Makers of low-voltage switchboards need a three-pole fixed air circuit breaker for 1600 A. It sits between vertical busbars, switches feeders a few times a month and must clear overloads and short circuits without any outside supply. Electricians work it by hand from the closed door. Once made ready it must open, close and open again at the push of a button, and nothing an operator holds may stop a trip. The control room wants contacts (250 V, 5 A) for position, readiness and fault. Arc gas must not blow at the door or the mounting plate.

It is used indoors, at up to 40 °C, to IEC 60947-2. We expect to sell 10,000 a year.

**Fixed interfaces.** Busbars 50 × 10 mm, pitch 70 mm, each with two M10 bolts 25 mm apart; upper and lower bolts 236 mm apart; the bars' rear faces 36 mm in front of the mounting plate. Four M6 fixings on 70 × 200 mm. Door cut-out 208 × 205 mm.

**Our means.** We mould plastics, press and machine metal, weld, braze, plate, heat-treat and assemble. Regular suppliers cast, forge, extrude, sinter, coil springs, wind coils, cut rubber and build electronics.

| Target | Limit |
|---|---|
| Continuous current | 1600 A, terminals at most 80 K above ambient |
| Voltage | 690 V, 50 Hz; impulse 8 kV, so 8 mm clearance |
| Short circuit | break 55 kA at 415 V; make on 121 kA peak |
| Side pull of a busbar at that peak | 3,600 N |
| Size at rest (W × H × D) | 240 × 330 × 205 mm |
| Mass | 16 kg |
| Hand effort to make ready | 100 N, 8 movements |
| Protection from the front | IP20 |
| Factory cost | €450 |

## Design

**What the 70 mm pitch leaves**

A terminal as wide as its busbar, 50.8 mm from stock bar, leaves 19.2 mm to its neighbour. Separate poles in a steel frame would need 8 mm of air on both sides of each steel wall. With a 3 mm wall that takes 19 mm, leaving nothing for tolerance or for a lining against the arc. So the frame itself must insulate: two halves pressed in glass polyester (SMC), which doesn't melt in an arc. They form three chambers 56 mm wide, with partitions 14 mm thick.

The halves meet 58 mm from the rear, on the axis of the moving contacts, so bars, contacts and chutes can be laid in from the front. I allow 5 bar of arc gas. On a chamber about 56 × 203 mm that is 5.7 kN, or 17 kN for three. Eight M5 and four M4 through bolts share it, about 1.4 kN each on average and up to 1.8 kN in the outer walls. The M4 bolts stand in the outer walls, with insulating sleeves where they cross the joint.

**Carrying 1600 A, and staying shut at 121 kA**

The copper bars are 15.9 mm thick. Between contact and busbar, the upper one is weakest at its two sunk screws: 524 mm², or 3.1 A/mm². The lower one is necked to 38 mm to pass a current sensor: 603 mm², 2.7 A/mm², and 516 mm², 3.1 A/mm², at its fixing screw.

A double-break bridge needs no flexible conductor, but it puts two sets of silver pads in series, with twice the contact heat and silver. I choose one break, with pivoting copper fingers fed by braids: 128 of 4 mm² a pole, 3.1 A/mm².

Short circuit sets the number of fingers. Current crowding at each pad repels it with the square of its share, so the total falls as fingers are added. With eight I estimate 8.6 N·m of repulsion a pole, against 5.1 from the springs and 5.3 from the current loop, because each finger's heel arm is 1.8 times its pad arm. Four fingers would double the repulsion to about 17 N·m, against 10.4 at best.

Six fingers carry silver-nickel pads only. The middle two are longer and have tungsten-copper tips as well, which make first and break last. At the pads the carrier travels about 22 mm, of which 2.6 mm is overtravel, so the open gap is about 19 mm.

**Leading the arc upward**

The arc leaves the tips along a steel runner and a horn, and splits between ten steel plates at a pitch of 4.4 mm. The gas rises through a slotted diffuser, wire mesh and a slotted steel plate with 470 mm² of openings, and leaves through the roof. A kerb at the front of each top pocket keeps it from the cover.

The same pressure drives the moving carrier open. A hood curved about the carrier's trunnions limits that to an estimated 21 N·m, and two polyurethane dampers a pole stop it.

**Energy from a 100 N hand**

Closing three poles against their contact springs and the opening spring takes a closing spring of 433 to 964 N over 16.7 mm: (433 + 964) / 2 × 16.7 = 11.7 J. One pull of 100 N on a lever 77 mm long, through 65°, gives at most 8.7 J. So the lever works a ratchet, and a cam compresses two nested springs in 320° of the camshaft, 60° a stroke: six strokes.

Past its crest the cam rests on a latch. The close button frees it, and the drive lever throws a toggle straight. The toggle comes to rest past centre. The spring can then be charged again while the breaker is closed, which gives open, close, open.

At a friction of 0.17 about 3.5 J are left after closing. A polyurethane buffer and a tempered steel bridge lead them into the side plates, clear of the moulded wall.

**Letting go at a finger's push**

The toggle is anchored on a trip lever, not on the frame. When that lever escapes, the toggle folds whatever the operator holds. I estimate 25 N·m on it, so 25 / 0.044 = 570 N at its latch pin. A pawl and a half shaft bring this down to about 0.15 N·m, which a button or a spring-loaded plunger can turn.

**Protection without a supply**

Bimetals in the main path would add heat, and each rating would need its own. Electronics can be set by dials, but need power. Each lower bar therefore passes through an iron-cored transformer for supply and an air-cored coil for measurement, because the small iron core saturates. A magnet holds the plunger cocked. The trip coil only has to weaken the magnet's hold for about 10 ms, so a capacitor is enough.

**What 10,000 a year and €450 ask of the shapes**

- **Steel links, levers and most plates** are blanked from four sheet gauges: 1.9, 3.04, 4.76 and 6.35 mm. The fingers, 240,000 a year, are blanked too.
- **Stop cams, ready cam, dogs and ratchet wheel** are pressed and sintered with their keyways.
- **Copper bars** are sawn from stock, so only necks, holes and one edge are machined.
- **Case halves** are pressed round brass inserts. **Cover, tray and trip unit** are injection-moulded polycarbonate with drafted walls.
- **Latch pawls and half shafts** are case-hardened.
- **Silver and tungsten**, apart from a thin silver plating on the copper, are confined to small brazed pads; arcing tips and main finger pads share one shape.

Braids, mesh, needle bearings, microswitches, control terminals, magnet and most fasteners are bought.

**Building from the rear forward**

Nuts, bars and sensors go into the base, then contacts, chutes and filters. The middle frame closes it. Pole shaft, mechanism, trip actuator and trip unit follow from the front, the control terminals from above. Cover, window and side panels come last. No wire goes to the cover.

**Check against the brief**

- **Interfaces:** met: bolts 25 and 236 mm apart, fixings on 70 × 200 mm, busbars 35.9 mm from the plate. The cover's nose, 206 × 202.5 mm, passes the cut-out of 208 × 205 mm.
- **Size:** met, 210 × 299.5 × 183 mm; 184 mm deep while the reset button stands out after a fault.
- **Mass:** met by estimate, about 14 kg.
- **Hand effort:** six strokes, met. The mean is 11.7 J / 5.6 rad = 2.1 N·m, or 27 N at 77 mm; I expect a peak near 60 N, to be tested.
- **Open, close, open:** met by the layout, if the spring is recharged after closing.
- **Trip while a control is held:** provided for by the trip lever; to be tested.
- **Signals:** met by switches rated 250 V, 5 A, with four position contacts, one for readiness and one for faults.
- **Terminal rise:** to be tested; I estimate 200 W of loss. A bare 50 × 10 mm busbar warms by 30 K at about 850 A (DIN 43671), so at 1600 A by over 80 K itself. The makers must tell us how theirs are painted and cooled, and the terminals' heat be worked out before release.
- **Insulation:** to be tested at 8 kV, and the 8 mm measured in the model.
- **Life:** not shown; endurance to IEC 60947-2 is to be tested.
- **Tripping without a supply:** provided for by the transformers; trip times to be tested.
- **55 kA and 121 kA:** to be tested. The contact balance is a hand sum with a thin margin.
- **Busbar pull:** the upper bar bears on its pocket's wall after 0.3 mm at most, the lower on guides beside its neck; to be tested with the short circuit.
- **IP20:** the lever's slot is 10.5 mm wide; to be tested with the finger.
- **Gas direction:** upward by layout, to be tested. It leaves just in front of the upper busbars, so the space above must stay free, and the bars may need phase barriers: the case has slots, the model no barriers yet.
- **Cost:** not costed; suppliers' prices must show the €450 before release. Blanked and sintered parts, stock bar, small pads and the small trip coil serve it.

Weak spots, the first two still open:

- The outer seam may lift by up to 0.4 mm at 5 bar, behind a 5 mm lip. If gas gets through at 55 kA, the outer walls need more bolts.
- Closing fails above a friction of about 0.27, so the grease matters. It must be tested aged; if it comes near that, the closing springs must be stronger.
- Contacts and chutes are reached only by parting the case.
- Self-supply starts at about 160 A in three poles, or 320 A in one.

One I don't accept, and count as missed: the mechanism's 1.5 mm² earth wire is not sized for a fault of the main circuit, and if it burns off, the charging lever's steel core can stay live while an electrician pulls it. Before release the mechanism must get an earth connection that carries such a fault. Its section depends on how long the protection ahead of the breaker lets the fault last, which the switchboard makers must tell us. If that were 0.1 s at 55 kA, copper that may warm from 30 to 160 °C (143 A√s/mm²) would need 55,000 × √0.1 / 143 = 122 mm², far more than the M4 earth stud can take. Its joint with the side plates, its way out of the insulating case, clear of the main terminals, and a terminal for the switchboard's earth also have to be worked out. The model doesn't have it yet: it still shows only the 1.5 mm² wire.

design.py (build123d, millimetres) builds the pieces and their assembly, and ends with product, the parts list, where each made piece names the folder of its shop programs. Its other words: bodies: what moves as one, the first standing still; joins: how the copies of a body hold; joints: a tree, each at 0 in the pose drawn; stops: copies that meet at the end of a range; loops: pins that close a linkage; followers: pushed along until they touch; springs: their two ends; cables: drawn only; order: each copy with the way it comes from, and how far; show: about six seconds of the product at work; stands: false if it is held, hung or bolted down; mounted: what a wall, door or bench holds; pushed: stays until it is moved on; limbs: a latch, tab or flap that bends as part of its piece; yearly: how many are made in a year; spec: the ratings, loads, sizes and flows of such a product; tools: tool points with their payload; harnesses: wires and cables with their ends, holds and runs, cut to length. Part 1 of 7:

FILE: design.py
"""Three-pole fixed air circuit breaker, 1600 A, 690 V, with a hand-charged stored-energy mechanism."""

from math import acos, asin, atan2, copysign, cos, degrees, dist, radians, sin, tan

from build123d import *


# The rear face is y = 0 and the middle pole x = 0. A point of a linkage is (y, z); its angles turn about +x, from +y.


def polar(centre, radius, angle):
    return centre[0] + radius * cos(radians(angle)), centre[1] + radius * sin(radians(angle))


def heading(a, b):
    return degrees(atan2(b[1] - a[1], b[0] - a[0]))


def turned(point, centre, angle):
    return polar(centre, dist(centre, point), heading(centre, point) + angle)


def apex(a, from_a, b, from_b, side=1):
    """The point at the given distances from a and b, left of the line from a to b (right of it with side -1)."""
    base = dist(a, b)
    return polar(a, from_a, heading(a, b) + side * degrees(acos((from_a**2 + base**2 - from_b**2) / (2 * from_a * base))))


def beside(start, angle, along, left):
    """The point so far along a direction, and so far to its left."""
    return polar(polar(start, along, angle), left, angle + 90)


def about(middle, width):
    return middle - width / 2, middle + width / 2


def wider(span, more):
    return span[0] - more, span[1] + more


def sided(side, span):
    return side * span[0], side * span[1]


# ---- Stock and fits
SIDES = (-1, 1)
THIN, SHEET, FINGER_T, THICK = 1.9, 3.04, 4.76, 6.35  # sheet gauges
DRAFT, ROUND_DRAFT, SHUT_DRAFT = 0.5, 1, 3  # of walls, of short bosses, and where steel shuts on steel
RUN, END_PLAY = 0.1, 0.05  # of a pin in a reamed eye, and along a shaft
TIGHT, STUD_TIGHT = 0.02, 0.05  # interference of a ground pin, and of a turned stud
GAP = 0.2  # play between mouldings
PIN, SMALL_PIN, PIN_CLEAR = 6, 3, 6.5  # ISO 2338 dowels
EYE = 6.5  # radius of a link's end
BLANK_R, WORKING_R, MILLED_R = 1.5, (0.3, 0.6), 1.7  # corners of blanks; outer and inner ones of working edges; inner ones that are milled
BAR_SCREW, BAR_PILOT, CASE_CLEAR = 4.8, 4.2, 5.5  # tapping screws; the clear hole also takes M5
COVER_SCREW, COVER_PILOT, COVER_CLEAR = 3.5, 3.0, 4.0
UNIT_SCREW, UNIT_PILOT, UNIT_CLEAR = 2.9, 2.3, 3.2
SEAM_W, SEAM_D = 0.8, 0.6
SCAR = 0.5  # room for a gate's scar
ROOT_R, SMALL_ROOT_R, EDGE_R = 1, 0.5, 1  # inside corners and outside edges of mouldings

# ---- Case
PITCH = 70
POLES = (-PITCH, 0, PITCH)
PARTITIONS = (-PITCH / 2, PITCH / 2)
WIDTH, HEIGHT = 3 * PITCH, 264
PANEL_T = 2
CASE_W = WIDTH - 2 * PANEL_T
SPLIT_Y, CASE_Y = -58, -98  # joint of base and middle frame; front of the middle frame
CASE_WALL = 4
CHAMBER_W = 56
POCKET_W, POCKET_H = 53, 26  # terminal pockets, top and bottom
BARRIER_SLOT = (4, 12)  # width and depth of the slots for phase barriers
EDGE_REBATE = (1, 3)
CORNER_CUT = (8, 5)  # at the top front of each wall
NOTCH_Z, NOTCH_H, NOTCH_D = (74, 174), 5, 9  # notches in the rear edges
CASE_SCREW_Z, CASE_SCREW_Y, CASE_NUT_Y, CASE_COUNTERBORE = (45, 112, 163, 214), -68, -36, 10.8  # eight M5 through bolts in the partitions
CASE_WASHER, CASE_NUT = (10, 5.3, 1), (5, 8, 4.7)  # ISO 7089 and ISO 4032
OUTER_BOLT_X, OUTER_BOLT_Z, OUTER_CLEAR = 98.4, (75, 175), 4.8  # two M4 through bolts in each outer wall take up to 1.8 kN each at 5 bar
OUTER_BOSS_X, OUTER_BOSS_H = (93.2, 101), 8.8
OUTER_WASHER, M4_NUT = (8, 4.3, 0.5), (4, 7, 3.2)  # ISO 7092 and ISO 4032
OUTER_SLEEVE, OUTER_SLEEVE_HOLE = (5, 4.1, 40), 5.5  # insulates a bolt where it crosses the joint
FLOOR_Z = (26.8, 30.8)  # of a chamber, where it meets the lower bar; a DIN 43673 busbar's end passes under it
BAR_PILOT_L, FOOT_PILOT_L, POST_PILOT_L = 17, 10.6, 11.5  # depths of the screws' holes
CORE_Z, CORE_W = ((14, 24), (58, 80), (120, 155), (171, 206), (240, 250)), 5  # cored slots in the partitions
REAR_POCKET_Z, REAR_POCKET_D = ((90, 113), (117, 140), (154, 198), (212, 230)), 15
RIB_T, POCKET_R, REAR_POCKET_R, CORE_FLOOR_R = 3, 2, (4, 3), 1.5  # the rear pockets have a radius in their corners, and one round their floors
FRONT_RIB_X, FRONT_RIB_Z, FRONT_RIB_H = (-14, 14), (183, 222), 4  # stiffen the wall in front of the arc chutes
LIP_T, LIP_D, LIP_Z = 2, 5, ((32, 83), (97, 234))  # labyrinth along the joint
LEDGE_X, LEDGE_H = (25.8, 29), 3  # under the arc chutes and over their lids
BAFFLE_Z, BRACE_Z = (27, 30.6), (70, 80)  # shut the chamber beside the lower bar's neck, and take its side forces
SHIELD_Y, SHIELD_Z, SILL_Y, SILL_Z, SEAL_GAP = -76.5, 172, -63, (84, 88), 0.4  # gas shield over the carrier's sweep, and sill at its hub
ROOF_Z = (HEIGHT - POCKET_H - CASE_WALL, HEIGHT - POCKET_H)  # of a chamber, at its front, where the draft leaves it lowest
VENT_X, VENT_Y, VENT_R = (2, 23), (-65.5, -90.5), 3  # outlet of the cooled arc gas: a window on each side of a bar
KERB_T, KERB_Z = 2, 245  # shuts a top pocket against the terminal tray, and stays under the key for the busbar bolts
MOUNT_Z = (32, 232)  # four M6 fixings on 70 x 200
MOUNT_INSERT, FRAME_INSERT = (6, 13, 9, 14), (5, 10.5, 8, 11.5)  # thread and its depth, diameter, length
INSERT_GROOVE = (0.4, 2)  # depth and width
LINK_SLOT_W, LINK_SLOT_Z, LINK_SLOT_R = 15, (97, 143), 4
POST_Y, POST_D, FRAME_BOSS, BRACKET_PAD_D = -108, 12, (14, 10), 9  # screw posts in front of the middle frame's wall, and bosses behind it
LEAD_D, LEAD_Z = 2.5, 38.5  # of the sensors' leads
DUCT_X, DUCT_Z, DUCT_D = (-97, 78), about(LEAD_Z, 12.5), 4.5  # takes them to the left, behind the mechanism
TUNNEL_Y, TUNNEL_W, TUNNEL_BORE = -51.5, 21, 11.8  # keeps a sensor's lead out of its pole chamber, and passes its plug
TUNNEL_BEND = (10, 6, 9)  # rounds its mouth where the lead turns into the duct: reach from its axis, radius and width
LEAD_BUSH = (5, 15, 2)  # shank, flange and its thickness
PANEL_Y, PANEL_Z, PANEL_STEP, PANEL_CORNER = -92, (1, 261), 4, 3
PEG_D, PEG_L, PEG_RIB, CRUSH = 4, 3, 1.2, 0.09  # pegs of two crossed ribs, whose edges crush in their holes
PEGS = [(y, z) for y in (-40, -76) for z in (40, 224)]
KNOCKOUT_ARC, KNOCKOUT_SLOT, KNOCKOUT_W, KNOCKOUT_GROOVE = ((-63, 111), (-70, 99.5), (-73.5, 87)), ((-73.5, 59), (-76, 56)), 11, (1, 0.8)

# ---- Main terminals
BAR_W, BAR_T, BAR_CHAMFER = 50.8, 15.875, 1
NECK_W, NECK_R, NECK_Z = 38, 7, 31
BAR_Y = (-20, -20 - BAR_T)
LAND_IN = 2  # how far an upper bar overhangs its land
BAR_END = 4  # from the top and bottom of the case
BOLT_X, BOLT_IN, BOLT_HOLE = (-12.5, 12.5), 14, 11  # busbar face: two M10 at 25, ISO 273 holes
BOLT_Z = (BOLT_IN, HEIGHT - BOLT_IN)
BOLT_WASHER, BOLT_SLEEVE, NUT_H = (20, 10.5, 2), (16, 10.5, 10), 8.4
HOLDER_W, HOLDER_TOP = 52.6, 1
TONGUE_W, TONGUE_T = 30, 3  # of a nut holder, trapped under its bar
UPPER_BAR_Z, UPPER_NECK_W, UPPER_NECK_Z = 162, 45.4, 180  # the neck passes the outer bolt's boss
UPPER_SCREW_X, UPPER_SCREW_Z, UPPER_COUNTERBORE = (-17.5, 17.5), 205, (11.5, 9)  # two M5 screws, sunk beside the arc runner
UPPER_WASHER, UPPER_SEAT_Y = (11, 5.3, 1.2), BAR_Y[1] + UPPER_COUNTERBORE[1]  # DIN 6796
LOWER_SCREW_Z, BAR_SCREW_X = 65, (-11, 11)
LAP_Z, LAP_BOLT_Z, LAP_HOLE, LAP_BORE_Y = (61, 87), 75, 9, -9  # two M8 through bolts
LAP_WASHER, LAP_NUT = (18, 8.4, 2), (8, 13, 6.8)  # DIN 6796 and ISO 4032
BRAID_ROWS, BRAID_D, BRAID_T, BRAID_NOTCH_R = 8, 2.75, 12, 5.5  # on each finger, rows of two braids of 4 mm2: 512 mm2 a pole

# ---- Current sensors
SENSOR_W, SENSOR_Y, SENSOR_Z = 54.6, (-6, -50), (NECK_Z, 59)
SENSOR_SIZE, SENSOR_H, SENSOR_WINDOW = (SENSOR_W, SENSOR_Y[0] - SENSOR_Y[1]), SENSOR_Z[1] - SENSOR_Z[0], (NECK_W + 0.6, BAR_T + 0.6)
SENSOR_WALL, SENSOR_FLOOR, SENSOR_R, POTTING_H = 1.2, 1.5, 4, 27
RING_SIZE, RING_R = (46.6, 30.2), 4  # centre line of measuring coil and core
FORMER_W, FORMER_H, MEASURING_BUILD, WINDING_GAP = 3, 11, 0.5, 3
YOKE_W, YOKE_T = 3.5, 2.8  # eight sheets of 0.35
SPOOL_L, SPOOL_WALL, SUPPLY_BUILD = 40, 0.9, 2.4
SPOOL_SLANT = SPOOL_L / 2 * tan(radians(DRAFT))
SPOOL_GATE_Y, SPOOL_SCAR_D = 4, 2  # on a flange's outer face, where the scar clears core, housing and measuring coil whichever way the spool goes on
RING_Z, LEG_Y = SENSOR_FLOOR + MEASURING_BUILD + FORMER_H / 2, about(0, RING_SIZE[1])
SPOOL_H = YOKE_T + GAP + 2 * (SPOOL_WALL + SUPPLY_BUILD)
YOKE_Z = 2 * RING_Z - SENSOR_FLOOR + SPOOL_H / 2
LEAD_EXIT, LEAD_EXIT_Y = (0, LEAD_Z - SENSOR_Z[0]), SENSOR_Y[1] + (SENSOR_Z[1] - LEAD_Z) * tan(radians(DRAFT))

# ---- Contacts, drawn closed
CARRIER_AT = (SPLIT_Y, 90)
TRUNNION_D, TRUNNION_X = 12, 31
CARRIER_W, CARRIER_IN, CARRIER_HUB, CARRIER_R = CHAMBER_W - 2 * SEAL_GAP, 44.2, 7, 80
CARRIER_WALL_Y, SPRING_WALL_Y, CARRIER_STEP_Z, CARRIER_RIM_Y = (-57, -61), (-67, -72), 154, -70
BREATHER_X, BREATHER_Z = (11, 21.5), (101, 120)  # windows that even out the pressure on the two sides of the carrier's wall
LUG_AT, LUG_X, LUG_R, CHEEK_R = (-68, 140), (3.5, 10), 7, 7.4
SPRING_PIP, SPRING_SEAT = (3, 2.5), (SPRING_WALL_Y[0], 165)
DAMPER_X, DAMPER_Z, DAMPER_T, CORBEL_Z = (16.2, 27.2), (130, 150), 8, 104
HOOD_R, HOOD_W, HOOD_Y, HOOD_Z = 72, 54.5, (-37.6, -17.2), 147.5  # the carrier's hood runs under a shelf of the base, and parts the arc from the braids
HOOD_PIN_AT, HOOD_PIN_D, HOOD_EYE, HOOD_LUG_X = (-30.5, 142), 4, 5.5, (17, 22.15)
HOOD_ROOM, SHELF_Z = ((-38, 123), (-16, 145)), UPPER_BAR_Z - 0.3  # the slope that clears hood and carrier; the shelf's top
SPINDLE_AT, SPINDLE_L = (-45, 153), 54.6
FINGERS, FINGER_PITCH, FINGER_SPACER = 8, 5.6, (14, PIN + RUN, 0.76)
FINGER_X = [(k - (FINGERS - 1) / 2) * FINGER_PITCH for k in range(FINGERS)]
PACK_W = (FINGERS - 1) * FINGER_PITCH + FINGER_T
FINGER_EYE, FINGER_NECK = (7, 11.8), (-33, 142.5, -7)  # metal behind and in front of the spindle; the hollow under it
HEEL_Z, HEEL_SLOPE, HEEL_LAND = 122, 20, 1.5  # the heel's front corner; the rise of the braids' seat toward the rear, and the bare land before it
HEEL_W = HEEL_LAND + BRAID_ROWS * BRAID_D
PAD_Z, PAD_H, PAD_T, PAD_CROWN = 168, 8, 2, 15
TIP_Z, TIP_GAP = 182, 0.8  # an arcing tip rocks off its pad once the main pads bear
FIXED_PAD_Z, ARCING_PAD_Z, ARCING_PAD_W, FIXED_PAD_T = (163, 174), (175, 188), 16, 2.5
TOUCH_Y = BAR_Y[1] - FIXED_PAD_T
FINGER_SEAT, SEAT_NOTCH = (-53, 164), (6, 2, 0.9)  # of the contact spring: width, depth, and the ridge that it rocks on
MAIN, ARCING = "Contact finger", "Arcing finger"
FINGER_LIFT = {MAIN: 9.5, ARCING: 13}  # degrees: 2.6 mm of overtravel at a main pad
ALL_FINGERS = [(kind, n, pole + x) for kind, xs in ((MAIN, FINGER_X[:3] + FINGER_X[5:]), (ARCING, FINGER_X[3:5])) for n, pole in enumerate(POLES, 1) for x in xs]  # kind, pole, x

# ---- Arc chutes
CHUTE_Y, CHUTE_Z, CHEEK_T = (-36.2, -93.5), (180, 224), 1.6
ARC_PLATES, ARC_PITCH, ARC_FIRST_Y, ARC_Z = 10, 4.4, -44, (188, CHUTE_Z[1])
ARC_Y = [ARC_FIRST_Y - k * ARC_PITCH for k in range(ARC_PLATES)]
TAB_Z, TAB_W, TAB_LEAD, ARC_CORNER = (196, 214), 6, 0.5, 1
TAB_HEAD, TAB_STOCK = 0.5, 0.9  # a staked head's thickness and overhang, and the length that it is upset from
HORN_BEND, HORN_NECK, HORN_TONGUE, HORN_W = 55, 3, 15, 40
HORN_Y = ARC_FIRST_Y - ARC_PLATES * ARC_PITCH
RUNNER_W, RUNNER_Z = 22, (ARCING_PAD_Z[1] + 0.5, ARC_Z[1] - 0.5)
FILTER_Z, FILTER_W, FILTER_WALL = (CHUTE_Z[1], ROOF_Z[0] - 0.6), 54.6, 2  # ledge, cheek, lid and roof together scatter by 0.35
FILTER_ROWS, FILTER_SLOT = 6, (20, 2)  # a row over each of the foremost plates: 470 mm2 a pole
STACK_Y, STACK_SIZE = HORN_Y - THIN / 2 + (FILTER_ROWS - 1) * ARC_PITCH / 2, (50.6, 28)  # the filter's layers end a creepage distance from the arc runner
PLENUM_H, DIFFUSER_T, SCREEN_T, PERFORATED_T = 2.3, 1.7, 1, 1.52
SCREEN_Z = PLENUM_H + DIFFUSER_T

# ---- Pole shaft
SHAFT_AT, SHAFT_AF, JOURNAL_D = (-106, 110), 14.287, 12
BEARING_X, BEARING_SCREW_DZ, BEARING_FOOT = (82, 94), 16, 7
CRANK_R, CRANK_HUB = 24, 12.5
LINK_ARM, TOGGLE_ARM = 89, 123  # directions of a crank's two eyes, contacts open
SHAFT_SWING = 47
LINK_X, LINK_T = 3.5, FINGER_T  # inner faces of twin cranks and twin links; the single link between them
LINK_PIN_D, LINK_PINS = 5.95, {"Link pin": 13, "Carrier pin": 2 * LUG_X[1]}
LINK_GROOVE, LINK_GROOVE_X, LINK_CLIP = 5, (2.6, 3.4), (11, 0.7)  # DIN 6799, on each side of the link
POLE_LINK = 24.5
SIDE_CRANK_X, SIDE_CRANK_TURN = 36, 60
CRANK_PIN = polar(SHAFT_AT, CRANK_R, LINK_ARM)
TOGGLE_PIN = polar(SHAFT_AT, CRANK_R, TOGGLE_ARM)
SIDE_PIN = polar(SHAFT_AT, CRANK_R, TOGGLE_ARM + SIDE_CRANK_TURN)
LUG_OPEN = apex(CARRIER_AT, dist(CARRIER_AT, LUG_AT), CRANK_PIN, POLE_LINK, -1)
CARRIER_SWING = heading(CARRIER_AT, LUG_OPEN) - heading(CARRIER_AT, LUG_AT)
SPINDLE_OPEN = turned(SPINDLE_AT, CARRIER_AT, CARRIER_SWING)
BUFFER_D = 14
BUFFER_AT = polar(SIDE_PIN, (EYE + BUFFER_D / 2) / cos(asin((CRANK_HUB - EYE) / CRANK_R)), TOGGLE_ARM + SIDE_CRANK_TURN + 90)
OPENING_ANCHOR = (-152, 39.5)
SIDE_PIN_X, SIDE_PIN_COLLAR = 24, 2  # inner end of the opening spring's pin, and its collar's thickness

# ---- Mechanism frame
PLATE_OUT = PITCH / 2
PLATE_IN = PLATE_OUT - SHEET
FOOT_X, FOOT_END, BEND_R, RELIEF_R = 47, 55, 3, 1.55
FEET = ((CASE_Y, (48, 74), 56), (POST_Y, (194, 216), 205))  # face, height and screw of each foot
PILLAR_AT, PILLAR_D, PILLAR_NECK = (-104, 39), 7.938, (6.5, 5.4)
PILLAR_THREAD, PILLAR_CLEAR = (4, 0.7, 9, 11), 4.5  # M4: diameter, pitch, tapped and drilled depth
PIVOT_D, ROD_D, ROD_END, GROUND_PLAY = 9.5, 7.9, PLATE_OUT + 2.5, 0.05  # bores for rods that are ground from 3/8 and 5/16 inch bar
CLIP_X, ROD_GROOVE, CAMSHAFT_GROOVE, PLUNGER_GROOVE = PLATE_OUT + END_PLAY, (6, 0.8), (9, 1.15), (3.2, 0.65)  # root and width, DIN 6799
ROD_CLIP, CAMSHAFT_CLIP, PLUNGER_CLIP = (12, 0.7), (18.5, 1.1), (7, 0.6)  # outside diameter and thickness
HOOK_OUT = 18  # of the opening spring and the lever's spring, from the plates
HOOK_CLEAR = 0.5  # between a pin and the last coil
ANCHOR_NECK, ANCHOR_HEAD, HOOK_GROOVE, HOOK_IN = 16.4, 2, (4, 2.15), 3  # seats of the tension springs' hooks
SET_HEAD, RIVET_SPIGOT, STOP_COLLAR, STOP_L = (8.5, 1.2), (PIN - RUN, 5.65), (10, 6.4), 11  # of the riveted posts
BUSH_D, BUSH_FLANGE, BUSH_L, BUSH_TIGHT, BUSH_BORE = 16, 20, 3, 0.03, 12.05  # the bore closes to 12.02 in the plate
LEAD_IN, EDGE_BREAK = 0.5, 0.3  # chamfers of shafts, and of studs
OPENING_X, LEVER_SPRING_X = PLATE_OUT + HOOK_OUT, -PLATE_OUT - HOOK_OUT

# ---- Camshaft, drive lever and closing spring
CAM_AT, CAMSHAFT_D, CAMSHAFT_X = (-150, 68), 12, (-53, 38.5)
KEY, KEY_L, LONG_KEY_L, KEY_DEPTH, KEYWAY_TOP, KEYWAY_R = 4, 6, 22, 2.5, CAMSHAFT_D / 2 + 1.8, 0.5  # DIN 6885
CAM_BASE, CAM_RELIEF, CAM_START = 9.6, 2.2, 62  # base radius; its distance from the fallen roller, and the direction of that
CAM_RISE = ((15, CAM_BASE), (50, 12.9), (80, 14.9), (110, 16.7), (140, 18.5), (170, 20.1), (200, 21.8), (227, 23.3), (255, 24.8), (280, 26.2), (305, 27), (317, 26.9), (331, 26.2))  # (turn, radius)
FIXTURE_HOLE = 4.5  # by which cam and pawls are held while their edges are milled
CAM_FIXINGS, OPEN_PAWL_FIXING, CLOSE_PAWL_FIXING = [polar((0, 0), 15, angle) for angle in (140, 200)], (-5.5, -14), (22, 4.8)
CHARGED, FALLEN = 320, 345  # turns of the camshaft at full charge, and from which the roller falls freely
DOG_ANGLE, DOG_REACH, DOG_TIP, DOG_HUB, DOG_SLEEVE = 115, 16.5, 2.5, 11, 9.5
SPACER_D, SPACER_L, LEVER_SPACER = 20, 8, (12.7, PIVOT_D + GAP, 21.6)
DRIVE_AT, DRIVE_X, DRIVE_HUB, DRIVE_SWING = (-166, 110), 7, 9, 24.8
SPUR_AT, SPUR_R = polar(DRIVE_AT, 30, -99), 2  # catches the dog until the drive lever has fallen
ROLLER_R, ROLLER_ARM = 7, 36
NEEDLE_D, NEEDLE_L = 10, 9  # HK 0609
ROLLER_AT = apex(DRIVE_AT, ROLLER_ARM, CAM_AT, CAM_BASE + CAM_RELIEF + ROLLER_R)
NOSE_R, NOSE_AT, GUARD_AT = 4, polar(DRIVE_AT, 35.5, 44.8), polar(DRIVE_AT, 35, 66)
SPRING_PIN = polar(DRIVE_AT, 61, 37.5)
ANVIL_T, ANVIL_Z, ANVIL_ROOM = 4.76, (142, 168), 1  # the buffer's bridge between the side plates, and the room behind it in which it bends
CUSHION_W, CUSHION_T, CUSHION_Z, FACE_T = 36, 5, (ANVIL_Z[0], 154), 2.28  # the closing buffer, and the thickness of its face plate
FACE_Y, EAR_Y, EAR_Z = -110.3, -92.5, (137, 159)  # the plate's face; the ears of the side plates, in whose windows plate and bridge stand
ANVIL_Y = FACE_Y + FACE_T + CUSHION_T + ANVIL_T
CUSHION_SIZE = (CUSHION_W, CUSHION_Z[1] - CUSHION_Z[0])
DRIVE_HEEL, DRIVE_OVERRUN = (FACE_Y - NOSE_R, sum(CUSHION_Z) / 2), 3  # lands on the buffer, which gives by less than so many degrees
SPRING_Y, BRIDGE_Z, BRIDGE_TAB = -127, 214, 14
SEAT_D, SEAT_T, SPIGOT_D, SPIGOT_H, GUIDE_L, GUIDE_D, SLEEVE_D = 34, 3, 25, 2, 36.5, 10, 17
CAP_Z = SPRING_PIN[1] + ROLLER_R + SEAT_T
CAP_TRAVEL = BRIDGE_Z - SPIGOT_H - GUIDE_L - CAP_Z
PACK_HOLE, PACK_HOLE_Z, PACK_SQUEEZE = 2.5, 28, 1  # a pin through cap and guide holds the springs while the pack is fitted
GUIDE_HOLE_Z, DRILL_POINT = CAP_Z + PACK_HOLE_Z + PACK_SQUEEZE - BRIDGE_Z, GUIDE_D / 2 * tan(radians(20))

# ---- Toggle and trip lever
TRIP_X = 11.25
FRONT_LINK, REAR_LINK, OVER_CENTRE = 23, 29.9, 6  # the longer rear link starts 20 degrees off the crank's dead centre
WAIST_W, WAIST_R, WAIST_FROM = 8, 8, 9  # of the rear link: its width, the radius at its ends, and their distance from the eyes
ANCHOR_R, ANCHOR_ANGLE = 59, 92.4  # the toggle's anchor on the latched trip lever
TRIPPED = 8  # the trip lever stays turned so far until the spring is charged
BOSS_R = 11  # the pin in the front link that the drive lever strikes
LINK_HEEL, LINK_HEEL_R = polar((0, 0), 16, 255), 3  # of the front link
ANCHOR_LATCHED = polar(CAM_AT, ANCHOR_R, ANCHOR_ANGLE)
ANCHOR_PIN = turned(ANCHOR_LATCHED, CAM_AT, TRIPPED)
KNEE_PIN = apex(ANCHOR_PIN, FRONT_LINK, TOGGLE_PIN, REAR_LINK)
BOSS_PIN = polar(ANCHOR_PIN, BOSS_R, heading(ANCHOR_PIN, KNEE_PIN))
LINK_CLOSED = heading(ANCHOR_LATCHED, turned(TOGGLE_PIN, SHAFT_AT, -SHAFT_SWING)) - OVER_CENTRE
LINK_OPEN = heading(ANCHOR_LATCHED, apex(ANCHOR_LATCHED, FRONT_LINK, TOGGLE_PIN, REAR_LINK))
BOSS_CLOSED = polar(ANCHOR_LATCHED, BOSS_R, LINK_CLOSED)
LATCH_R = 44
LATCH_LATCHED = polar(CAM_AT, LATCH_R, 0)
LATCH_PIN = polar(CAM_AT, LATCH_R, TRIPPED)
TRIP_SPRING_X, LATCH_PIN_L = -27, 44

# ---- Latches
OPEN_PAWL_AT, OPEN_PAWL_SWING, SHOULDER_SLOPE = (-110, 88), 9.5, 36
CLOSE_PAWL_AT, CLOSE_PAWL_X = (-164, 41), 23
OPEN_SHAFT_AT, CLOSE_SHAFT_AT = (-113, 44.5), (-127, 44.5)
PADDLE_PUSHED, PADDLE_FREE, PADDLE_HELD, PADDLE_LATCHED = 77, 80, 84, 100  # directions of a half shaft's cross pins
PADDLE_L, LONG_PADDLE_L = 18, 28
PAWL_PADDLE, PAWL_PADDLE_X = 40, 24.5
PADDLE_HUB, PADDLE_REACH, PADDLE_TIP = 6, 13.5, 2.5  # of the paddle that the open button pushes
STOP_CAM_X, STOP_BASE, STOP_NOSE, STOP_NOSE_R = 22.4, 15.3, 14.5, 3.5
STOP_ANGLE = 270 - CHARGED
KEY_ANGLE = STOP_ANGLE + 180

# ---- Closing interlock, laid out as it stands when the breaker is ready to close
READY_X, READY_HUB, READY_RIM, READY_FLANGE = STOP_CAM_X - SPACER_L - END_PLAY, 10, 15, 3.2
READY_TURNS = (306, 318, 335, 357)  # of the camshaft, between which the feeler falls, rests and rises
FEELER_R, FEELER_ANGLE = 2, 38
INTERLOCK_HUB, INTERLOCK_X, INTERLOCK_WEB = 6.5, (DRIVE_X + SHEET + RUN, PLATE_IN - RUN), (14.8, 17.8)
VANE_ROOM_R, VANE_ROOM_ANGLE = 4, 120  # of the hollow over the hub, into which the contact flag overruns
CAM_FEELER, TRIP_FEELER = polar(CAM_AT, READY_HUB + FEELER_R, FEELER_ANGLE), beside(OPEN_SHAFT_AT, PADDLE_LATCHED, 13, -FEELER_R - SMALL_PIN / 2)
SHAFT_PAD, PAD_R = ((-128, 126), (-121, 126)), 1.5
HANGER_AT, INTERLOCK_HOOK, INTERLOCK_ANCHOR = (-122, 108), (-163, 147), (-124, 147)
READY_FINGER, READY_FINGER_D, READY_FINGER_END = (-163, 138), 5, 41
HEEL_AT, TOE_Y, TOE_GAP = beside(CLOSE_SHAFT_AT, PADDLE_LATCHED, 11.5, BLANK_R + SMALL_PIN / 2), CAM_AT[0] + READY_HUB + RUN, 0.4  # of the closing link
INTERLOCK_LIFT = heading(DRIVE_AT, apex(DRIVE_AT, dist(DRIVE_AT, CAM_FEELER), CAM_AT, READY_RIM + FEELER_R)) - heading(DRIVE_AT, CAM_FEELER)
HANGER_LIFTED, HOOK_LIFTED = (turned(point, DRIVE_AT, INTERLOCK_LIFT) for point in (HANGER_AT, INTERLOCK_HOOK))
HEEL_LIFTED = polar(HANGER_LIFTED, dist(HANGER_AT, HEEL_AT), heading(HANGER_AT, HEEL_AT))
PADDLE_RESTING = heading(CLOSE_SHAFT_AT, HEEL_LIFTED) - degrees(asin((BLANK_R + SMALL_PIN / 2 + GAP) / dist(CLOSE_SHAFT_AT, HEEL_LIFTED)))

# ---- Torsion springs of the latches
LEG_R, LEG_SPREAD, COIL_X = 9, 60, (26.4, 31.3)
# Wire, coil radius, turns, bend radius, end of the long tip, hole for a tip, degrees of preload
TORSION_SPRINGS = {"Latch spring": (0.8, 4.8, 5, 1.6, 18, 1, 90), "Latch pawl spring": (1.2, 5.1, 3, 1.8, 22.5, 1.8, 45)}
LEG_BESIDE, PAWL_LEG_BESIDE = (degrees(asin((SMALL_PIN + wire) / 2 / LEG_R)) for wire, *_ in TORSION_SPRINGS.values())
LEG_HOLE, PAWL_LEG_HOLE = (hole for *_, hole, _ in TORSION_SPRINGS.values())
CLOSE_PAWL_LEG = 10
# Each copy's body, its axis, and the direction of its long tip
LATCH_SPRINGS = {"Latch spring": (("opening half shaft", OPEN_SHAFT_AT, PADDLE_HELD - LEG_BESIDE), ("closing half shaft", CLOSE_SHAFT_AT, PADDLE_RESTING - LEG_BESIDE)),
                 "Latch pawl spring": (("opening pawl", OPEN_PAWL_AT, PAWL_PADDLE - PAWL_LEG_BESIDE), ("closing pawl", CLOSE_PAWL_AT, CLOSE_PAWL_LEG))}

# ---- Charging lever and ratchet
SLOT_X, SLOT_Z = (-46.5, -36), (45, 141)
SLOT_LEAD, LEVER_HUB = 1, (17.46, CAMSHAFT_D, 5)  # chamfer behind the slot's right edge; diameter, bore and length
GRIP_X, GRIP_Y, GRIP_TOP, GRIP_WALL = (-45.5, -37), -178.5, 140, 2.4
CURL_AT, CURL_R, CURL_END, CURL_BLEND_Z = (-163, 59), 18, 255, 76  # the swell at the grip's foot
CURL_TIP = beside(CURL_AT, CURL_END, CURL_R - GRIP_WALL / 2, 2)
LEVER_SWING = 65
RATCHET_X, TEETH, TOOTH_TIP, TOOTH_ROOT = -PLATE_OUT - 0.3 - THICK, 24, 20, 17.5
IDLE_TEETH, IDLE_R, IDLE_RUN_OUT, IDLE_DEPTH = (162, 219.5), TOOTH_ROOT - GAP, 3.175, THICK / 2 + GAP  # cut away, so that the lever idles at full charge
CORE_X = RATCHET_X - 0.15 - SHEET
PAWL_R, PAWL_L, PAWL_TAIL, HOOK_HOLE = 26, 16, 8, 1.5
STUD_D, STUD_EYE, LATCH_STUD_D, LATCH_EYE, STUD_PLAY = 5, 6, 7, 8, 0.15  # seats of the shoulder studs, and the eyes that run on them
STUD_L, LEVER_PIN_L = 2 * SHEET + 0.3, 15
DRIVING_PAWL_AT, HOLDING_PAWL_AT = polar(CAM_AT, PAWL_R, 81.5), polar(CAM_AT, PAWL_R, -24)
DRIVING_WAY = heading(DRIVING_PAWL_AT, apex(DRIVING_PAWL_AT, PAWL_L, CAM_AT, 18.05, -1))
HOLDING_WAY = heading(HOLDING_PAWL_AT, apex(HOLDING_PAWL_AT, PAWL_L, CAM_AT, 17.8, -1))
DRIVING_ANCHOR, HOLDING_ANCHOR = polar(DRIVING_PAWL_AT, 22, DRIVING_WAY - 55), polar(HOLDING_PAWL_AT, 22, HOLDING_WAY - 55)
LEVER_STOP_ANGLE = 45
LEVER_STOP = polar(CAM_AT, PAWL_R, LEVER_STOP_ANGLE)
LEVER_HOOK, LEVER_ANCHOR = polar(CAM_AT, 16, 120), (-140, 146)
RIVET_HOLE, RIVET_L, RIVET_EDGE = 3.1, 5, 4.7
RIVETS = [(GRIP_Y + GRIP_WALL + RIVET_EDGE, z) for z in (90, 118)]

# ---- Front cover
WALL = 2.5
SHOULDER_Y, SHOULDER_Z, SKIRT_Z = -129.5, (29.5, 242), 19
TOP_NOTCH = (207, 23)  # open under the control terminals
FRONT_Y, NOSE_W, COVER_Z, NOSE_CORNER = -181.5, 206, (30, 232.5), 1.5
BEVEL_Z, BEVEL_D = 44, 3
CENTRE_PANEL_X, PANEL_LIP_Z = 36, 40.5
KNOCKOUT_X, KNOCKOUT_TOP = (54, 84), 73
SCOOP_X, SCOOP_Z, SCOOP_D = -64, 122.5, 14
COUNTER_X, COUNTER_Z = (-88, -69), (127.5, 135.5)
BUTTON_X, BUTTON_Z, BUTTON_D, BUTTON_TRAVEL = 20, 61, 23, 4.5
RESET_X, RESET_Z, RESET_RAMP_Z, RESET_GUIDE_Y = (-100, -82.5), (63, 75.5), 58.5, -175
RESET_FLANGE_Y, RESET_WALL, RESET_OVERTRAVEL = RESET_GUIDE_Y + BUTTON_TRAVEL, (2, 1.2), 0.6  # its face and its sides
RESET_LUG_W, RESET_LUG_Z, PEG_H, PEG_TAPER = 3, (48, 58), 1.5, 15  # the lug that the rocker's hook holds; the pegs of the reset springs
BUTTON_Y, WELL_Y = (-182, -175), (-170.5, -168.7)  # the cap; the floor of its well
STEM_W, STEM_Z, STEM_TIP_Z, STEM_NOSE, BARB_W, BARB_Z, BARB_H, SPRING_PEG = 4.2, (52.5, 57.6), 56.3, 7, 3.6, (66, 67.5), 0.8, 4.5
STEM_RAIL_Y, DOG_RELIEF = -143, (24, -171)  # end of the rail under a stem; width and floor of the room for the overrun dogs
BUTTON_WALL, SCAR_SLOT_W, SCAR_SLOT_Z = 2.4, 5, (71.2, 76)  # a slot in each well clears the button's gate scar
COVER_RIB, COVER_RIB_X, COVER_RIB_Z = (1.4, 4), 69, ((-50, 100), (-50, 116), (40, 80), (40, 104), (40, 128))  # section; the upright one; inner end and height of the level ones
FLAG_WINDOW, FLAG_Z = (22, 9.5), 95.5
FLAG_AT, FLAG_R, FLAG_X, FLAG_WEB, FLAG_SWING = (-140, 96), 38, (DRIVE_X + SHEET + 2 * GAP, 31.85), 3, 15
VANE_T, VANE_TOP, FLAG_HUB, FLAG_ARM_T = 2, 172, 5, 1.3
PRONG_ANGLE, PRONG_L, FORK_PLAY = 43, 21, 1.2  # of the contact flag's fork
FORK_DEPTH, FORK_WAY, FLAG_OVERRUN = 2, 205, 9  # how far, and which way, the fork's slot runs on past the resting pin; how far the flag may then swing on
BAY_Z, BAY_Y, BAY_FLOOR_Y, BAY_W = (154.5, 165.5), -177.5, -175.5, 200  # trip unit bay behind the window
SEAL_NOTCH, SEAL_PITCH = (5, 2), 9  # for a sealing wire
WELL_X, WELL_Z, WELL_D, WELL_LAND, WELL_WALL = 84, 197, 10, 2.8, 1.8  # upper cover screws
SKIRT_SCREW_Z = 24
HINGE_AT, HINGE_X, HINGE_W, BEAD_R, HINGE_BAR, CLIP_END_Y = (-180.5, 229.5), 71, 4, 2.5, 2.2, -174.5
TONGUE_ROOT, CLIP_WALL, CLIP_BARB = HINGE_BAR + GAP + 0.1, 2, 0.45  # the cover's tongue in a hinge clip, and the wall that its barb catches behind
CLIP_ROOM = BEAD_R + CLIP_BARB + GAP
WINDOW_W, WINDOW_T, WINDOW_BACK_Y, STRIP_T = 205, 2, -175, 1.4
RAIL_PEG_X, RAIL_PEG_D = (-80, 0, 80), 2.5

# ---- Trip unit
UNIT_X, UNIT_Z, UNIT_BACK_Y, UNIT_WALL, UNIT_CORNER = (-68, 37), (166, 229), -153, 2, 2
UNIT_LIP_T, UNIT_RIB, UNIT_BOSS_D = 1.2, (1.5, 3), (6, 6.4)  # the bosses in front of the board and behind it
UNIT_LEGS, LEG_D, LEG_BORE = ((-73, 178), (43, 182)), 11.5, 8.1
BOARD_Y, BOARD_T, BOARD_SIZE, BOARD_R = -165, 1.6, (100, 56), 1
UNIT_MIDDLE = (sum(UNIT_X) / 2, sum(UNIT_Z) / 2)
BOARD_HOLES = ((-40, 174), (-40, 221), (18, 174), (18, 221))
# Latching Molex Nano-Fit headers on the board's back, for the sensors, the trip coil and the auxiliary supply
HEADER_X, HEADER_Z, SUPPLY_HEADER = (-60, -52), (188.5, 197.5), (-59, 219.5)
*SENSOR_HEADERS, COIL_HEADER = [(x, z) for z in HEADER_Z[::-1] for x in HEADER_X]
PLUG_WELL_X, PLUG_WELL_Z, PLUG_WELL_Y, PLUG_WELL_WALL = (-64, -47), (170, 225), -159.5, 1.5  # sunk into the lid, so that fingers reach the plugs' latches
HEADER_PITCH, HEADER_ROOM, LATCH_ROOM = 2.5, 2.25, 5  # a window's edge stands so far from the nearest pin, and so far on the latch's side
DIALS, DIAL_D, DIAL_STEPS = ((-55.5, 207), (-55.5, 179), (-10.5, 207)), 6.5, 10
DIAL_BODY = 10  # of the coded switch behind a dial
LAMPS = ((-51.5, 217), (-6.5, 217), (31, 222))
SOCKET_AT, SOCKET_SIZE = (28.5, 209), (7.7, 4)
TEST_AT, TEST_D, TEST_TRAVEL = (29.5, 186.5), 3.5, 0.3
PRY_X = (25, 34)

# ---- Trip actuator
ACTUATOR_AT = ACTUATOR_X, ACTUATOR_Z = -66, 64.5
POT_Y, POT_D, POT_BORE, POT_END = (-135, -161), 19, 16, 4
NECK_D, NECK_L, NECK_FLOOR, NECK_HOLE = 10, 8, 1, 6
COIL_LEAD_Y, COIL_LEAD_ANGLE = -141, 120  # the lead leaves through the side of the pot, so many degrees from +x
MAGNET_T, POLE_L, POLE_D, SHUNT_D, SHUNT_T, ARMATURE_D = 5, 12, 7.94, 15.2, 1, 8
PLUNGER_D, PLUNGER_Y, PLUNGER_TIP, PLUNGER_TRAVEL = 4, (-118.5, -174.5), 1, 8
PLUNGER_CLIP_Y, SPRING_WASHER, POT_WASHER = (-121.2, -172.3), (15, 4.3, 1.2), (9, 4.3, 0.8)  # the clips' inner faces
RECOCK_OVERTRAVEL = 1  # of the spring's washer, once the armature is on its pole
WASHER_Y = PLUNGER_CLIP_Y[0] - RECOCK_OVERTRAVEL
RECOCK_AT, RECOCK_HUB, RECOCK_ARM, RECOCK_W, RECOCK_FORK, RECOCK_SWING = (-122, 84.5), 4, 18.5, 14, 8, 30.2
RECOCK_CRANK_X, RECOCK_FINGER_R = POLES[0] + LINK_X, 3
RECOCK_FINGER = (-111, RECOCK_AT[1] + RECOCK_HUB + RECOCK_FINGER_R)
RECOCK_EAR, RECOCK_BAR_Y, RECOCK_BAR_Z = 4, -123.5, (73, 79.5)  # thickness of the bracket's ear; the lever's cross bar, on which its spring bears
RECOCK_SPRING_AT, RECOCK_CORES = (ACTUATOR_X, sum(RECOCK_BAR_Z) / 2), (((8, 0.2, 1.4), (13, 1.1, 0.7)), ((1.5, -8.3, 1), (4, -8, 1.1)))
ROCKER_X, ROCKER_Y, ROCKER_Z = -79, (-166, -168.5), (51, 73)
ROCKER_AT, ROCKER_PIN, ROCKER_BORE, ROCKER_HUB, ROCKER_BACK = (ROCKER_X, sum(ROCKER_Y) / 2), 2, 2.35, 6, 1
ROCKER_SEAT_Y, ROCKER_ARM_Z, ROCKER_SWING = -167.5, (64.8, 72.5), 19  # the arm on which the reset button's spring stands
CATCH_Y, CATCH_Z, CATCH_DEPTH, CATCH_RIDING = -173.5, (51.5, 57.5), 1.2, 11  # the hook that keeps the button in; degrees at which it rides on the button that is out
POT_SCREW, POT_BOSS_D, POT_PILOT_L = (ACTUATOR_X, 51.5), 8, 14  # its washer overlaps the pot's rim
BRACKET_X, BRACKET_Z, BRACKET_SCREWS, BRACKET_FOOT = (-94, -76.5), (47, 77), ((-89.5, 55), (-89.5, 69)), 4
BRACKET_WEB, BRACKET_FLANGE, BRACKET_BOSS_D, POT_TAPER, POT_LIP, POT_SEAT_D = 3.5, 3.7, 5, 0.75, 1.5, 24.5
BRACKET_RIB_Y, BRACKET_RIB_T, SWITCH_SEAT_X, RESET_STOP_X = (-116, -130), 2, -83, -90

# ---- Signalling contacts
MICRO_SIZE, MICRO_HOLE, MICRO_PITCH, MICRO_HOLE_IN = (19.8, 6.4, 10.2), 2.4, 9.5, 7.3  # subminiature microswitch: body, and holes from its top
MICRO_TAG_PITCH, MICRO_TAG_L = 8, 3.5
MICRO_KEY_D, MICRO_KEY_AT, MICRO_KEY_OUT, MICRO_TRAVEL = 2, 4, 2.6, 0.8
MICRO_SCREW, MICRO_PILOT, MICRO_THREAD = 2.2, 1.8, (2, 0.4)  # into the bracket; into the right plate
STACK_SCREW_L, STACK_SCREW_HEAD, STACK_SCREW_SLOT = 30, (3.8, 1.3), 0.6
INSULATOR_T, INSULATOR_H, INSULATOR_HOLE = 0.3, 15, 3
MICRO_STACK = MICRO_SIZE[1] + INSULATOR_T
AUX_X = [PLATE_OUT + (k + 1) * MICRO_STACK - MICRO_SIZE[1] / 2 for k in range(4)]
# The middle of a switch's top, and the way that its key points
FAULT_SWITCH, FAULT_X = ((ROCKER_Y[0] + ROCKER_BACK + MICRO_KEY_OUT - MICRO_TRAVEL, sum(BRACKET_Z) / 2), 180), SWITCH_SEAT_X - MICRO_SIZE[1] / 2
READY_SWITCH = ((READY_FINGER[0] + READY_FINGER_D / 2 - GAP + MICRO_KEY_OUT - MICRO_TRAVEL, READY_FINGER[1] - MICRO_KEY_AT), 180)
AUX_SWITCH = ((-122, 147.5), 270)

SWITCHES = {"fault switch": (FAULT_X, *FAULT_SWITCH), "ready switch": (AUX_X[0], *READY_SWITCH), **{f"auxiliary switch {k + 1}": (x, *AUX_SWITCH) for k, x in enumerate(AUX_X)}}
FAULT_SCREWS, READY_SCREWS, AUX_SCREWS = ([beside(*switch, -MICRO_HOLE_IN, left) for left in about(0, MICRO_PITCH)] for switch in (FAULT_SWITCH, READY_SWITCH, AUX_SWITCH))
FLAP_AT, FLAP_HUB, FLAP_SWING, FLAP_LEG = (-135.5, 142), 4.5, 15, 88  # the last is the direction of its spring's long tip, contacts open
FLAP_X, FLAP_TOE_X, FLAP_SPRING_X, FLAP_RELIEF = (PLATE_OUT + GAP, 67), 62.5, 41, 6.3
FLAP_TOE = turned(polar(TOGGLE_PIN, EYE + FEELER_R, 195), FLAP_AT, FLAP_SWING)

# ---- Control terminals
TRAY_Y, TRAY_Z, TRAY_WALL, TRAY_END = (CASE_Y, SHOULDER_Y), (SHOULDER_Z[1], 257), 2, 95
TRAY_SCREW_Z, TRAY_TAB, TRAY_GUSSET_X, TRAY_GUSSET = 234, (12, 2.5), (-12, 11, 34), (1.2, 10, 8)
TRAY_GATE = (-58, 8)  # its middle and width
WAY = 6.2
TERMINAL_GROUPS = ((-102, 4), (-73.5, 5), (-35.5, 2), (45, 8))  # left edge, ways
TERMINAL_X = [left + (k + 0.5) * WAY for left, ways in TERMINAL_GROUPS for k in range(ways)]
TIER_FOOT, TIER_STEP, TIER_SLOPE, TIER_L = (-127.2, 263), (4.7, 12.8), 62, 12.4
TIERS = [(TIER_FOOT[0] + k * TIER_STEP[0], TIER_FOOT[1] + k * TIER_STEP[1]) for k in range(3)]
TERMINAL_BACK_Y, PLUG_Y = -103.3, (-106, -120)
ENTRY_Y, ENTRY_PITCH, ENTRY_Z, ENTRY_SIZE = -112.5, 4, TRAY_Z[0] - 4, (3, 9)  # a push-in entry for each tier, in the foot under the tray
ENTRIES = [ENTRY_Y + k * ENTRY_PITCH for k in (-1, 0, 1)]

# ---- What holds the wiring
DUCT_LID_X, DUCT_LID_T, DUCT_LID_WALL, DUCT_CRUSH_X = (-81.5, DUCT_X[1] - POCKET_R), 1.5, 1.25, (-58, 58)
COMB_X, COMB_T, LANE_PITCH = [x - reach for x, reach in zip(POLES, (10, 20, 20))], 1.5, 3.5  # the duct's cover has a comb to the left of each tunnel, with a lane for each lead
LANES = [(CASE_Y + DUCT_D - LEAD_D / 2, LEAD_Z + k * LANE_PITCH) for k in (1, 0, -1)]
TIE_X, TIE_POST_W, TIE_WINDOW, TIE_BAR = (-99.5, -95.5), 8, (2, 3.2), 2.5  # posts for cable ties 2.5 wide, which pass behind a bar at the tip
SENSOR_POSTS, FAULT_POSTS = ((-114, 58), (-114, 126)), ((-123, 156), (-123, 204))  # their tips: the 250 V wires run in front of the sensors' leads
TIE_WINDOWS = [(y + TIE_BAR + TIE_WINDOW[0] / 2, z) for y, z in SENSOR_POSTS + FAULT_POSTS]
LOOM_CLIP, LOOM_CLIP_REACH, LOOM_BOSS_D = (6, 1.3, 9.5), 9.5, 9  # P-clip: bore, wall and width; from its bore to its screw
LOOM_WASHER, LOOM_SEAT_Y = POT_WASHER, POST_Y - 2 * LOOM_CLIP[1]  # keeps the screw's head from twisting the clip
LOOM_CLIPS = (((-76, 165), 270), ((70, 198), 180))  # each one's screw, and the way from there to its bore
GUARD_X, GUARD_Y, GUARD_TOP = (-92.5, -90), -137, 84.5  # rib on the actuator's bracket, between the trip coil's lead and the fault contact's wires
GUARD_HOLE, GUARD_HOLES = 3, ((-127.5, 80.5), (-133, 80.5))  # for their ties
TIE_MOUNT_AT, TIE_MOUNT_H, TIE_MOUNT_FOOT, TIE_MOUNT_POST, TIE_MOUNT_BARB = (-141, 162), 12, (10, 1.2), (4, 6), (5.1, 3)  # on the right plate
EARTH_AT, EARTH_LUG, EARTH_BARREL, EARTH_WASHER = (-130, 188), (8, 4.3, 0.8), (3.9, 7, 12), (8, 4.3, 0.5)  # DIN 46234 and DIN 6798
EARTH_NECK, EARTH_SCREW_L = 3, 12
LUG_FACE_X = -PLATE_OUT - EARTH_WASHER[2] - M4_NUT[2]
EARTH_SEATS = (-PLATE_OUT, LUG_FACE_X - EARTH_LUG[2])  # of a washer and a nut: the first pair locks the stud in the plate, the second holds the lug


# ---- Sketches and features that the pieces share
ON_BASE = (Align.CENTER, Align.CENTER, Align.MIN)


def across(x, origin=(0, 0)):
    """The (y, z) plane at x, for a piece whose own origin is the given point."""
    return Plane((x, -origin[0], -origin[1]), x_dir=(0, 1, 0), z_dir=(1, 0, 0))


def facing(y):
    """The (x, z) plane at y; it faces the operator."""
    return Plane.XZ.offset(-y)


def outline(*stations):
    """A face bounded anticlockwise by tangents: a station is a corner (u, v), or (u, v, r) for an arc about it, hollow if r is negative."""
    stations = [(s[:2], s[2] if len(s) > 2 else 0) for s in stations]
    following = stations[1:] + stations[:1]
    normals = [heading(a, b) + degrees(asin((ra - rb) / dist(a, b))) - 90 for (a, ra), (b, rb) in zip(stations, following)]
    with BuildSketch(mode=Mode.PRIVATE) as sketch:
        with BuildLine():
            for k, ((a, ra), (b, rb)) in enumerate(zip(stations, following)):
                if ra:
                    wrap = (normals[k] - normals[k - 1]) % 360 - 360 * (ra < 0)
                    ThreePointArc(*[polar(a, ra, normals[k - 1] + wrap * part) for part in (0, 0.5, 1)])
                Line(polar(a, ra, normals[k]), polar(b, rb, normals[k]))
        make_face()
    return sketch.sketch


def eased(shape, outer, inner):
    """A blank with radii on its outer and its inner corners."""
    face = shape.face()
    edges = face.outer_wire().order_edges()
    kinks = [(b @ 0, face.is_inside(b @ 0 + (b % 0 - a % 1) * 0.05)) for a, b in zip(edges[-1:] + edges[:-1], edges) if (a % 1).get_angle(b % 0) > 8]
    for corner, convex in kinks:
        face = face.fillet_2d(outer if convex else inner, [face.vertices().sort_by_distance(corner)[0]])
    return face


def sector(centre, radii, angles):
    """A part of a ring."""
    with BuildSketch(mode=Mode.PRIVATE) as sketch:
        with BuildLine():
            for radius in radii:
                ThreePointArc(*[polar(centre, radius, a) for a in (angles[0], sum(angles) / 2, angles[1])])
            for angle in angles:
                Line(*[polar(centre, r, angle) for r in radii])
        make_face()
    return sketch.sketch


def profile(face, xs, origin=(0, 0), mode=Mode.ADD):
    """Extrudes a (y, z) face between two values of x."""
    extrude(across(min(xs), origin) * face, abs(xs[1] - xs[0]), dir=(1, 0, 0), mode=mode)


def rounds(points, d, xs, origin=(0, 0), mode=Mode.SUBTRACT):
    """Holes, or pins, along x."""
    profile(discs(points, d), xs, origin, mode)


def drafted(sketch, way, amount, mode, draft):
    """Extrudes a placed sketch and drafts its walls."""
    pads = []
    for face in sketch.faces():
        start = Plane(face.center(), z_dir=Vector(way) * amount)
        pad = extrude(face, abs(amount), dir=start.z_dir, mode=Mode.PRIVATE).solid()
        pads.append(pad.draft(pad.faces().filter_by(start, reverse=True), start, draft) if draft else pad)
    add(pads, mode=mode)


def drawn(face, ys, mode=Mode.ADD, draft=DRAFT):
    """An (x, z) face that draws from the first y to the second."""
    drafted(facing(ys[0]) * face, (0, 1, 0), ys[1] - ys[0], mode, draft)


def sideways(face, xs, origin=(0, 0), mode=Mode.ADD, draft=DRAFT):
    """A (y, z) face that draws from the first x to the second."""
    drafted(across(xs[0], origin) * face, (1, 0, 0), xs[1] - xs[0], mode, draft)


def upright(face, zs, mode=Mode.ADD, draft=DRAFT):
    """An (x, y) face that draws from the first z to the second."""
    drafted(Plane.XY.offset(zs[0]) * face, (0, 0, 1), zs[1] - zs[0], mode, draft)


def rib(face, xs, parting, origin=(0, 0), mode=Mode.ADD):
    """A (y, z) face between two values of x, with flanks that lean in along y from the parting."""
    box, (left, right) = face.bounding_box(), sorted(xs)
    leans = [(y - origin[0], abs(y - parting) * tan(radians(DRAFT))) for y in sorted({box.min.X - 1, parting, box.max.X + 1})]
    with BuildPart(mode=Mode.PRIVATE) as web:
        profile(face, (left - 1, right + 1), origin)
        with BuildSketch():
            Polygon(*[(right - lean, y) for y, lean in leans], *[(left + lean, y) for y, lean in leans[::-1]], align=None)
        extrude(amount=2 * HEIGHT, both=True, mode=Mode.INTERSECT)
    add(web.part, mode=mode)


def panes(us, vs, r=0, each=(0,)):
    """A rectangle with corners of radius r, repeated at each u."""
    with BuildSketch(mode=Mode.PRIVATE) as sketch:
        with Locations(*[(u + sum(us) / 2, sum(vs) / 2) for u in each]):
            Rectangle(abs(us[1] - us[0]), abs(vs[1] - vs[0]))
        if r:
            fillet(sketch.vertices(), r)
    return sketch.sketch


def centred(size, more=0, r=0):
    """A rectangle about the origin, larger by so much on each side."""
    return panes(*[about(0, length + 2 * more) for length in size], r)


def discs(points, d):
    with BuildSketch(mode=Mode.PRIVATE) as sketch:
        with Locations(*points):
            Circle(d / 2)
    return sketch.sketch


def hexagons(points, across_flats, rotation=0):
    with BuildSketch(mode=Mode.PRIVATE) as sketch:
        with Locations(*points):
            RegularPolygon(across_flats / 2, 6, major_radius=False, rotation=rotation)
    return sketch.sketch


def block(xs, ys, zs, mode=Mode.ADD, draft=DRAFT, each=(0,), r=0):
    """A pad or pocket that draws along y, repeated at each x."""
    drawn(panes(xs, zs, r, each), ys, mode, draft)


def pocket(xs, ys, zs, draft=DRAFT, each=(0,), r=0):
    block(xs, ys, zs, Mode.SUBTRACT, draft, each, r)


def bosses(points, d, ys, mode=Mode.ADD, draft=ROUND_DRAFT):
    """Round bosses that draw along y, at points (x, z)."""
    drawn(discs(points, d), ys, mode, draft)


def lying_at(edges, axis, level):
    """Those of the edges that lie in a plane across the axis."""
    return ShapeList(edge for edge in edges if all(abs((edge @ part).dot(axis.direction) - level) < TIGHT for part in (0, 0.5, 1)))


def round_roots(builder, axis, level, r=SMALL_ROOT_R):
    """Gives the last feature a radius where it stands on its wall."""
    fillet(lying_at(builder.edges(Select.LAST), axis, level), r)


def round_inside(builder, r):
    """Gives a radius to all inside corners that the last feature made."""
    new = builder.edges(Select.LAST)
    fillet([edge for edge in builder.part.edges() if edge in new and edge.is_interior], r)


def round_rib(builder, foot, r):
    """Gives the last rib a radius on both flanks, along the wall that the given point lies in."""
    fillet(builder.edges(Select.LAST).sort_by_distance(foot)[:2], r)


def cored(xs, ys, zs, r, floor_r, draft=DRAFT, each=(0,)):
    """A pocket with radii in its corners and round its floor."""
    with BuildPart(mode=Mode.PRIVATE) as core:
        block(xs, ys, zs, draft=draft, r=r)
        fillet(lying_at(core.edges(), Axis.Y, ys[1]), floor_r)
    add([Pos(X=x) * core.part for x in each], mode=Mode.SUBTRACT)


def channel(width, ys, zs, r):
    """A pocket in each pole, with a radius at the foot of its side walls."""
    with BuildPart(mode=Mode.PRIVATE) as core:
        block(about(0, width), ys, zs)
        fillet(lying_at(core.edges(), Axis.Y, ys[1]).filter_by(Axis.Z), r)
    add([Pos(X=x) * core.part for x in POLES], mode=Mode.SUBTRACT)


def rooted_bosses(builder, points, d, ys, r=SMALL_ROOT_R, draft=ROUND_DRAFT):
    bosses(points, d, ys, draft=draft)
    round_roots(builder, Axis.Y, ys[0], r)


def bores(points, d, ys, draft=0):
    bosses(points, d, ys, Mode.SUBTRACT, draft)


def barrel(d, zs, mode=Mode.ADD):
    """A length of one diameter on the z axis."""
    with Locations((0, 0, sum(zs) / 2)):
        Cylinder(d / 2, abs(zs[1] - zs[0]), mode=mode)
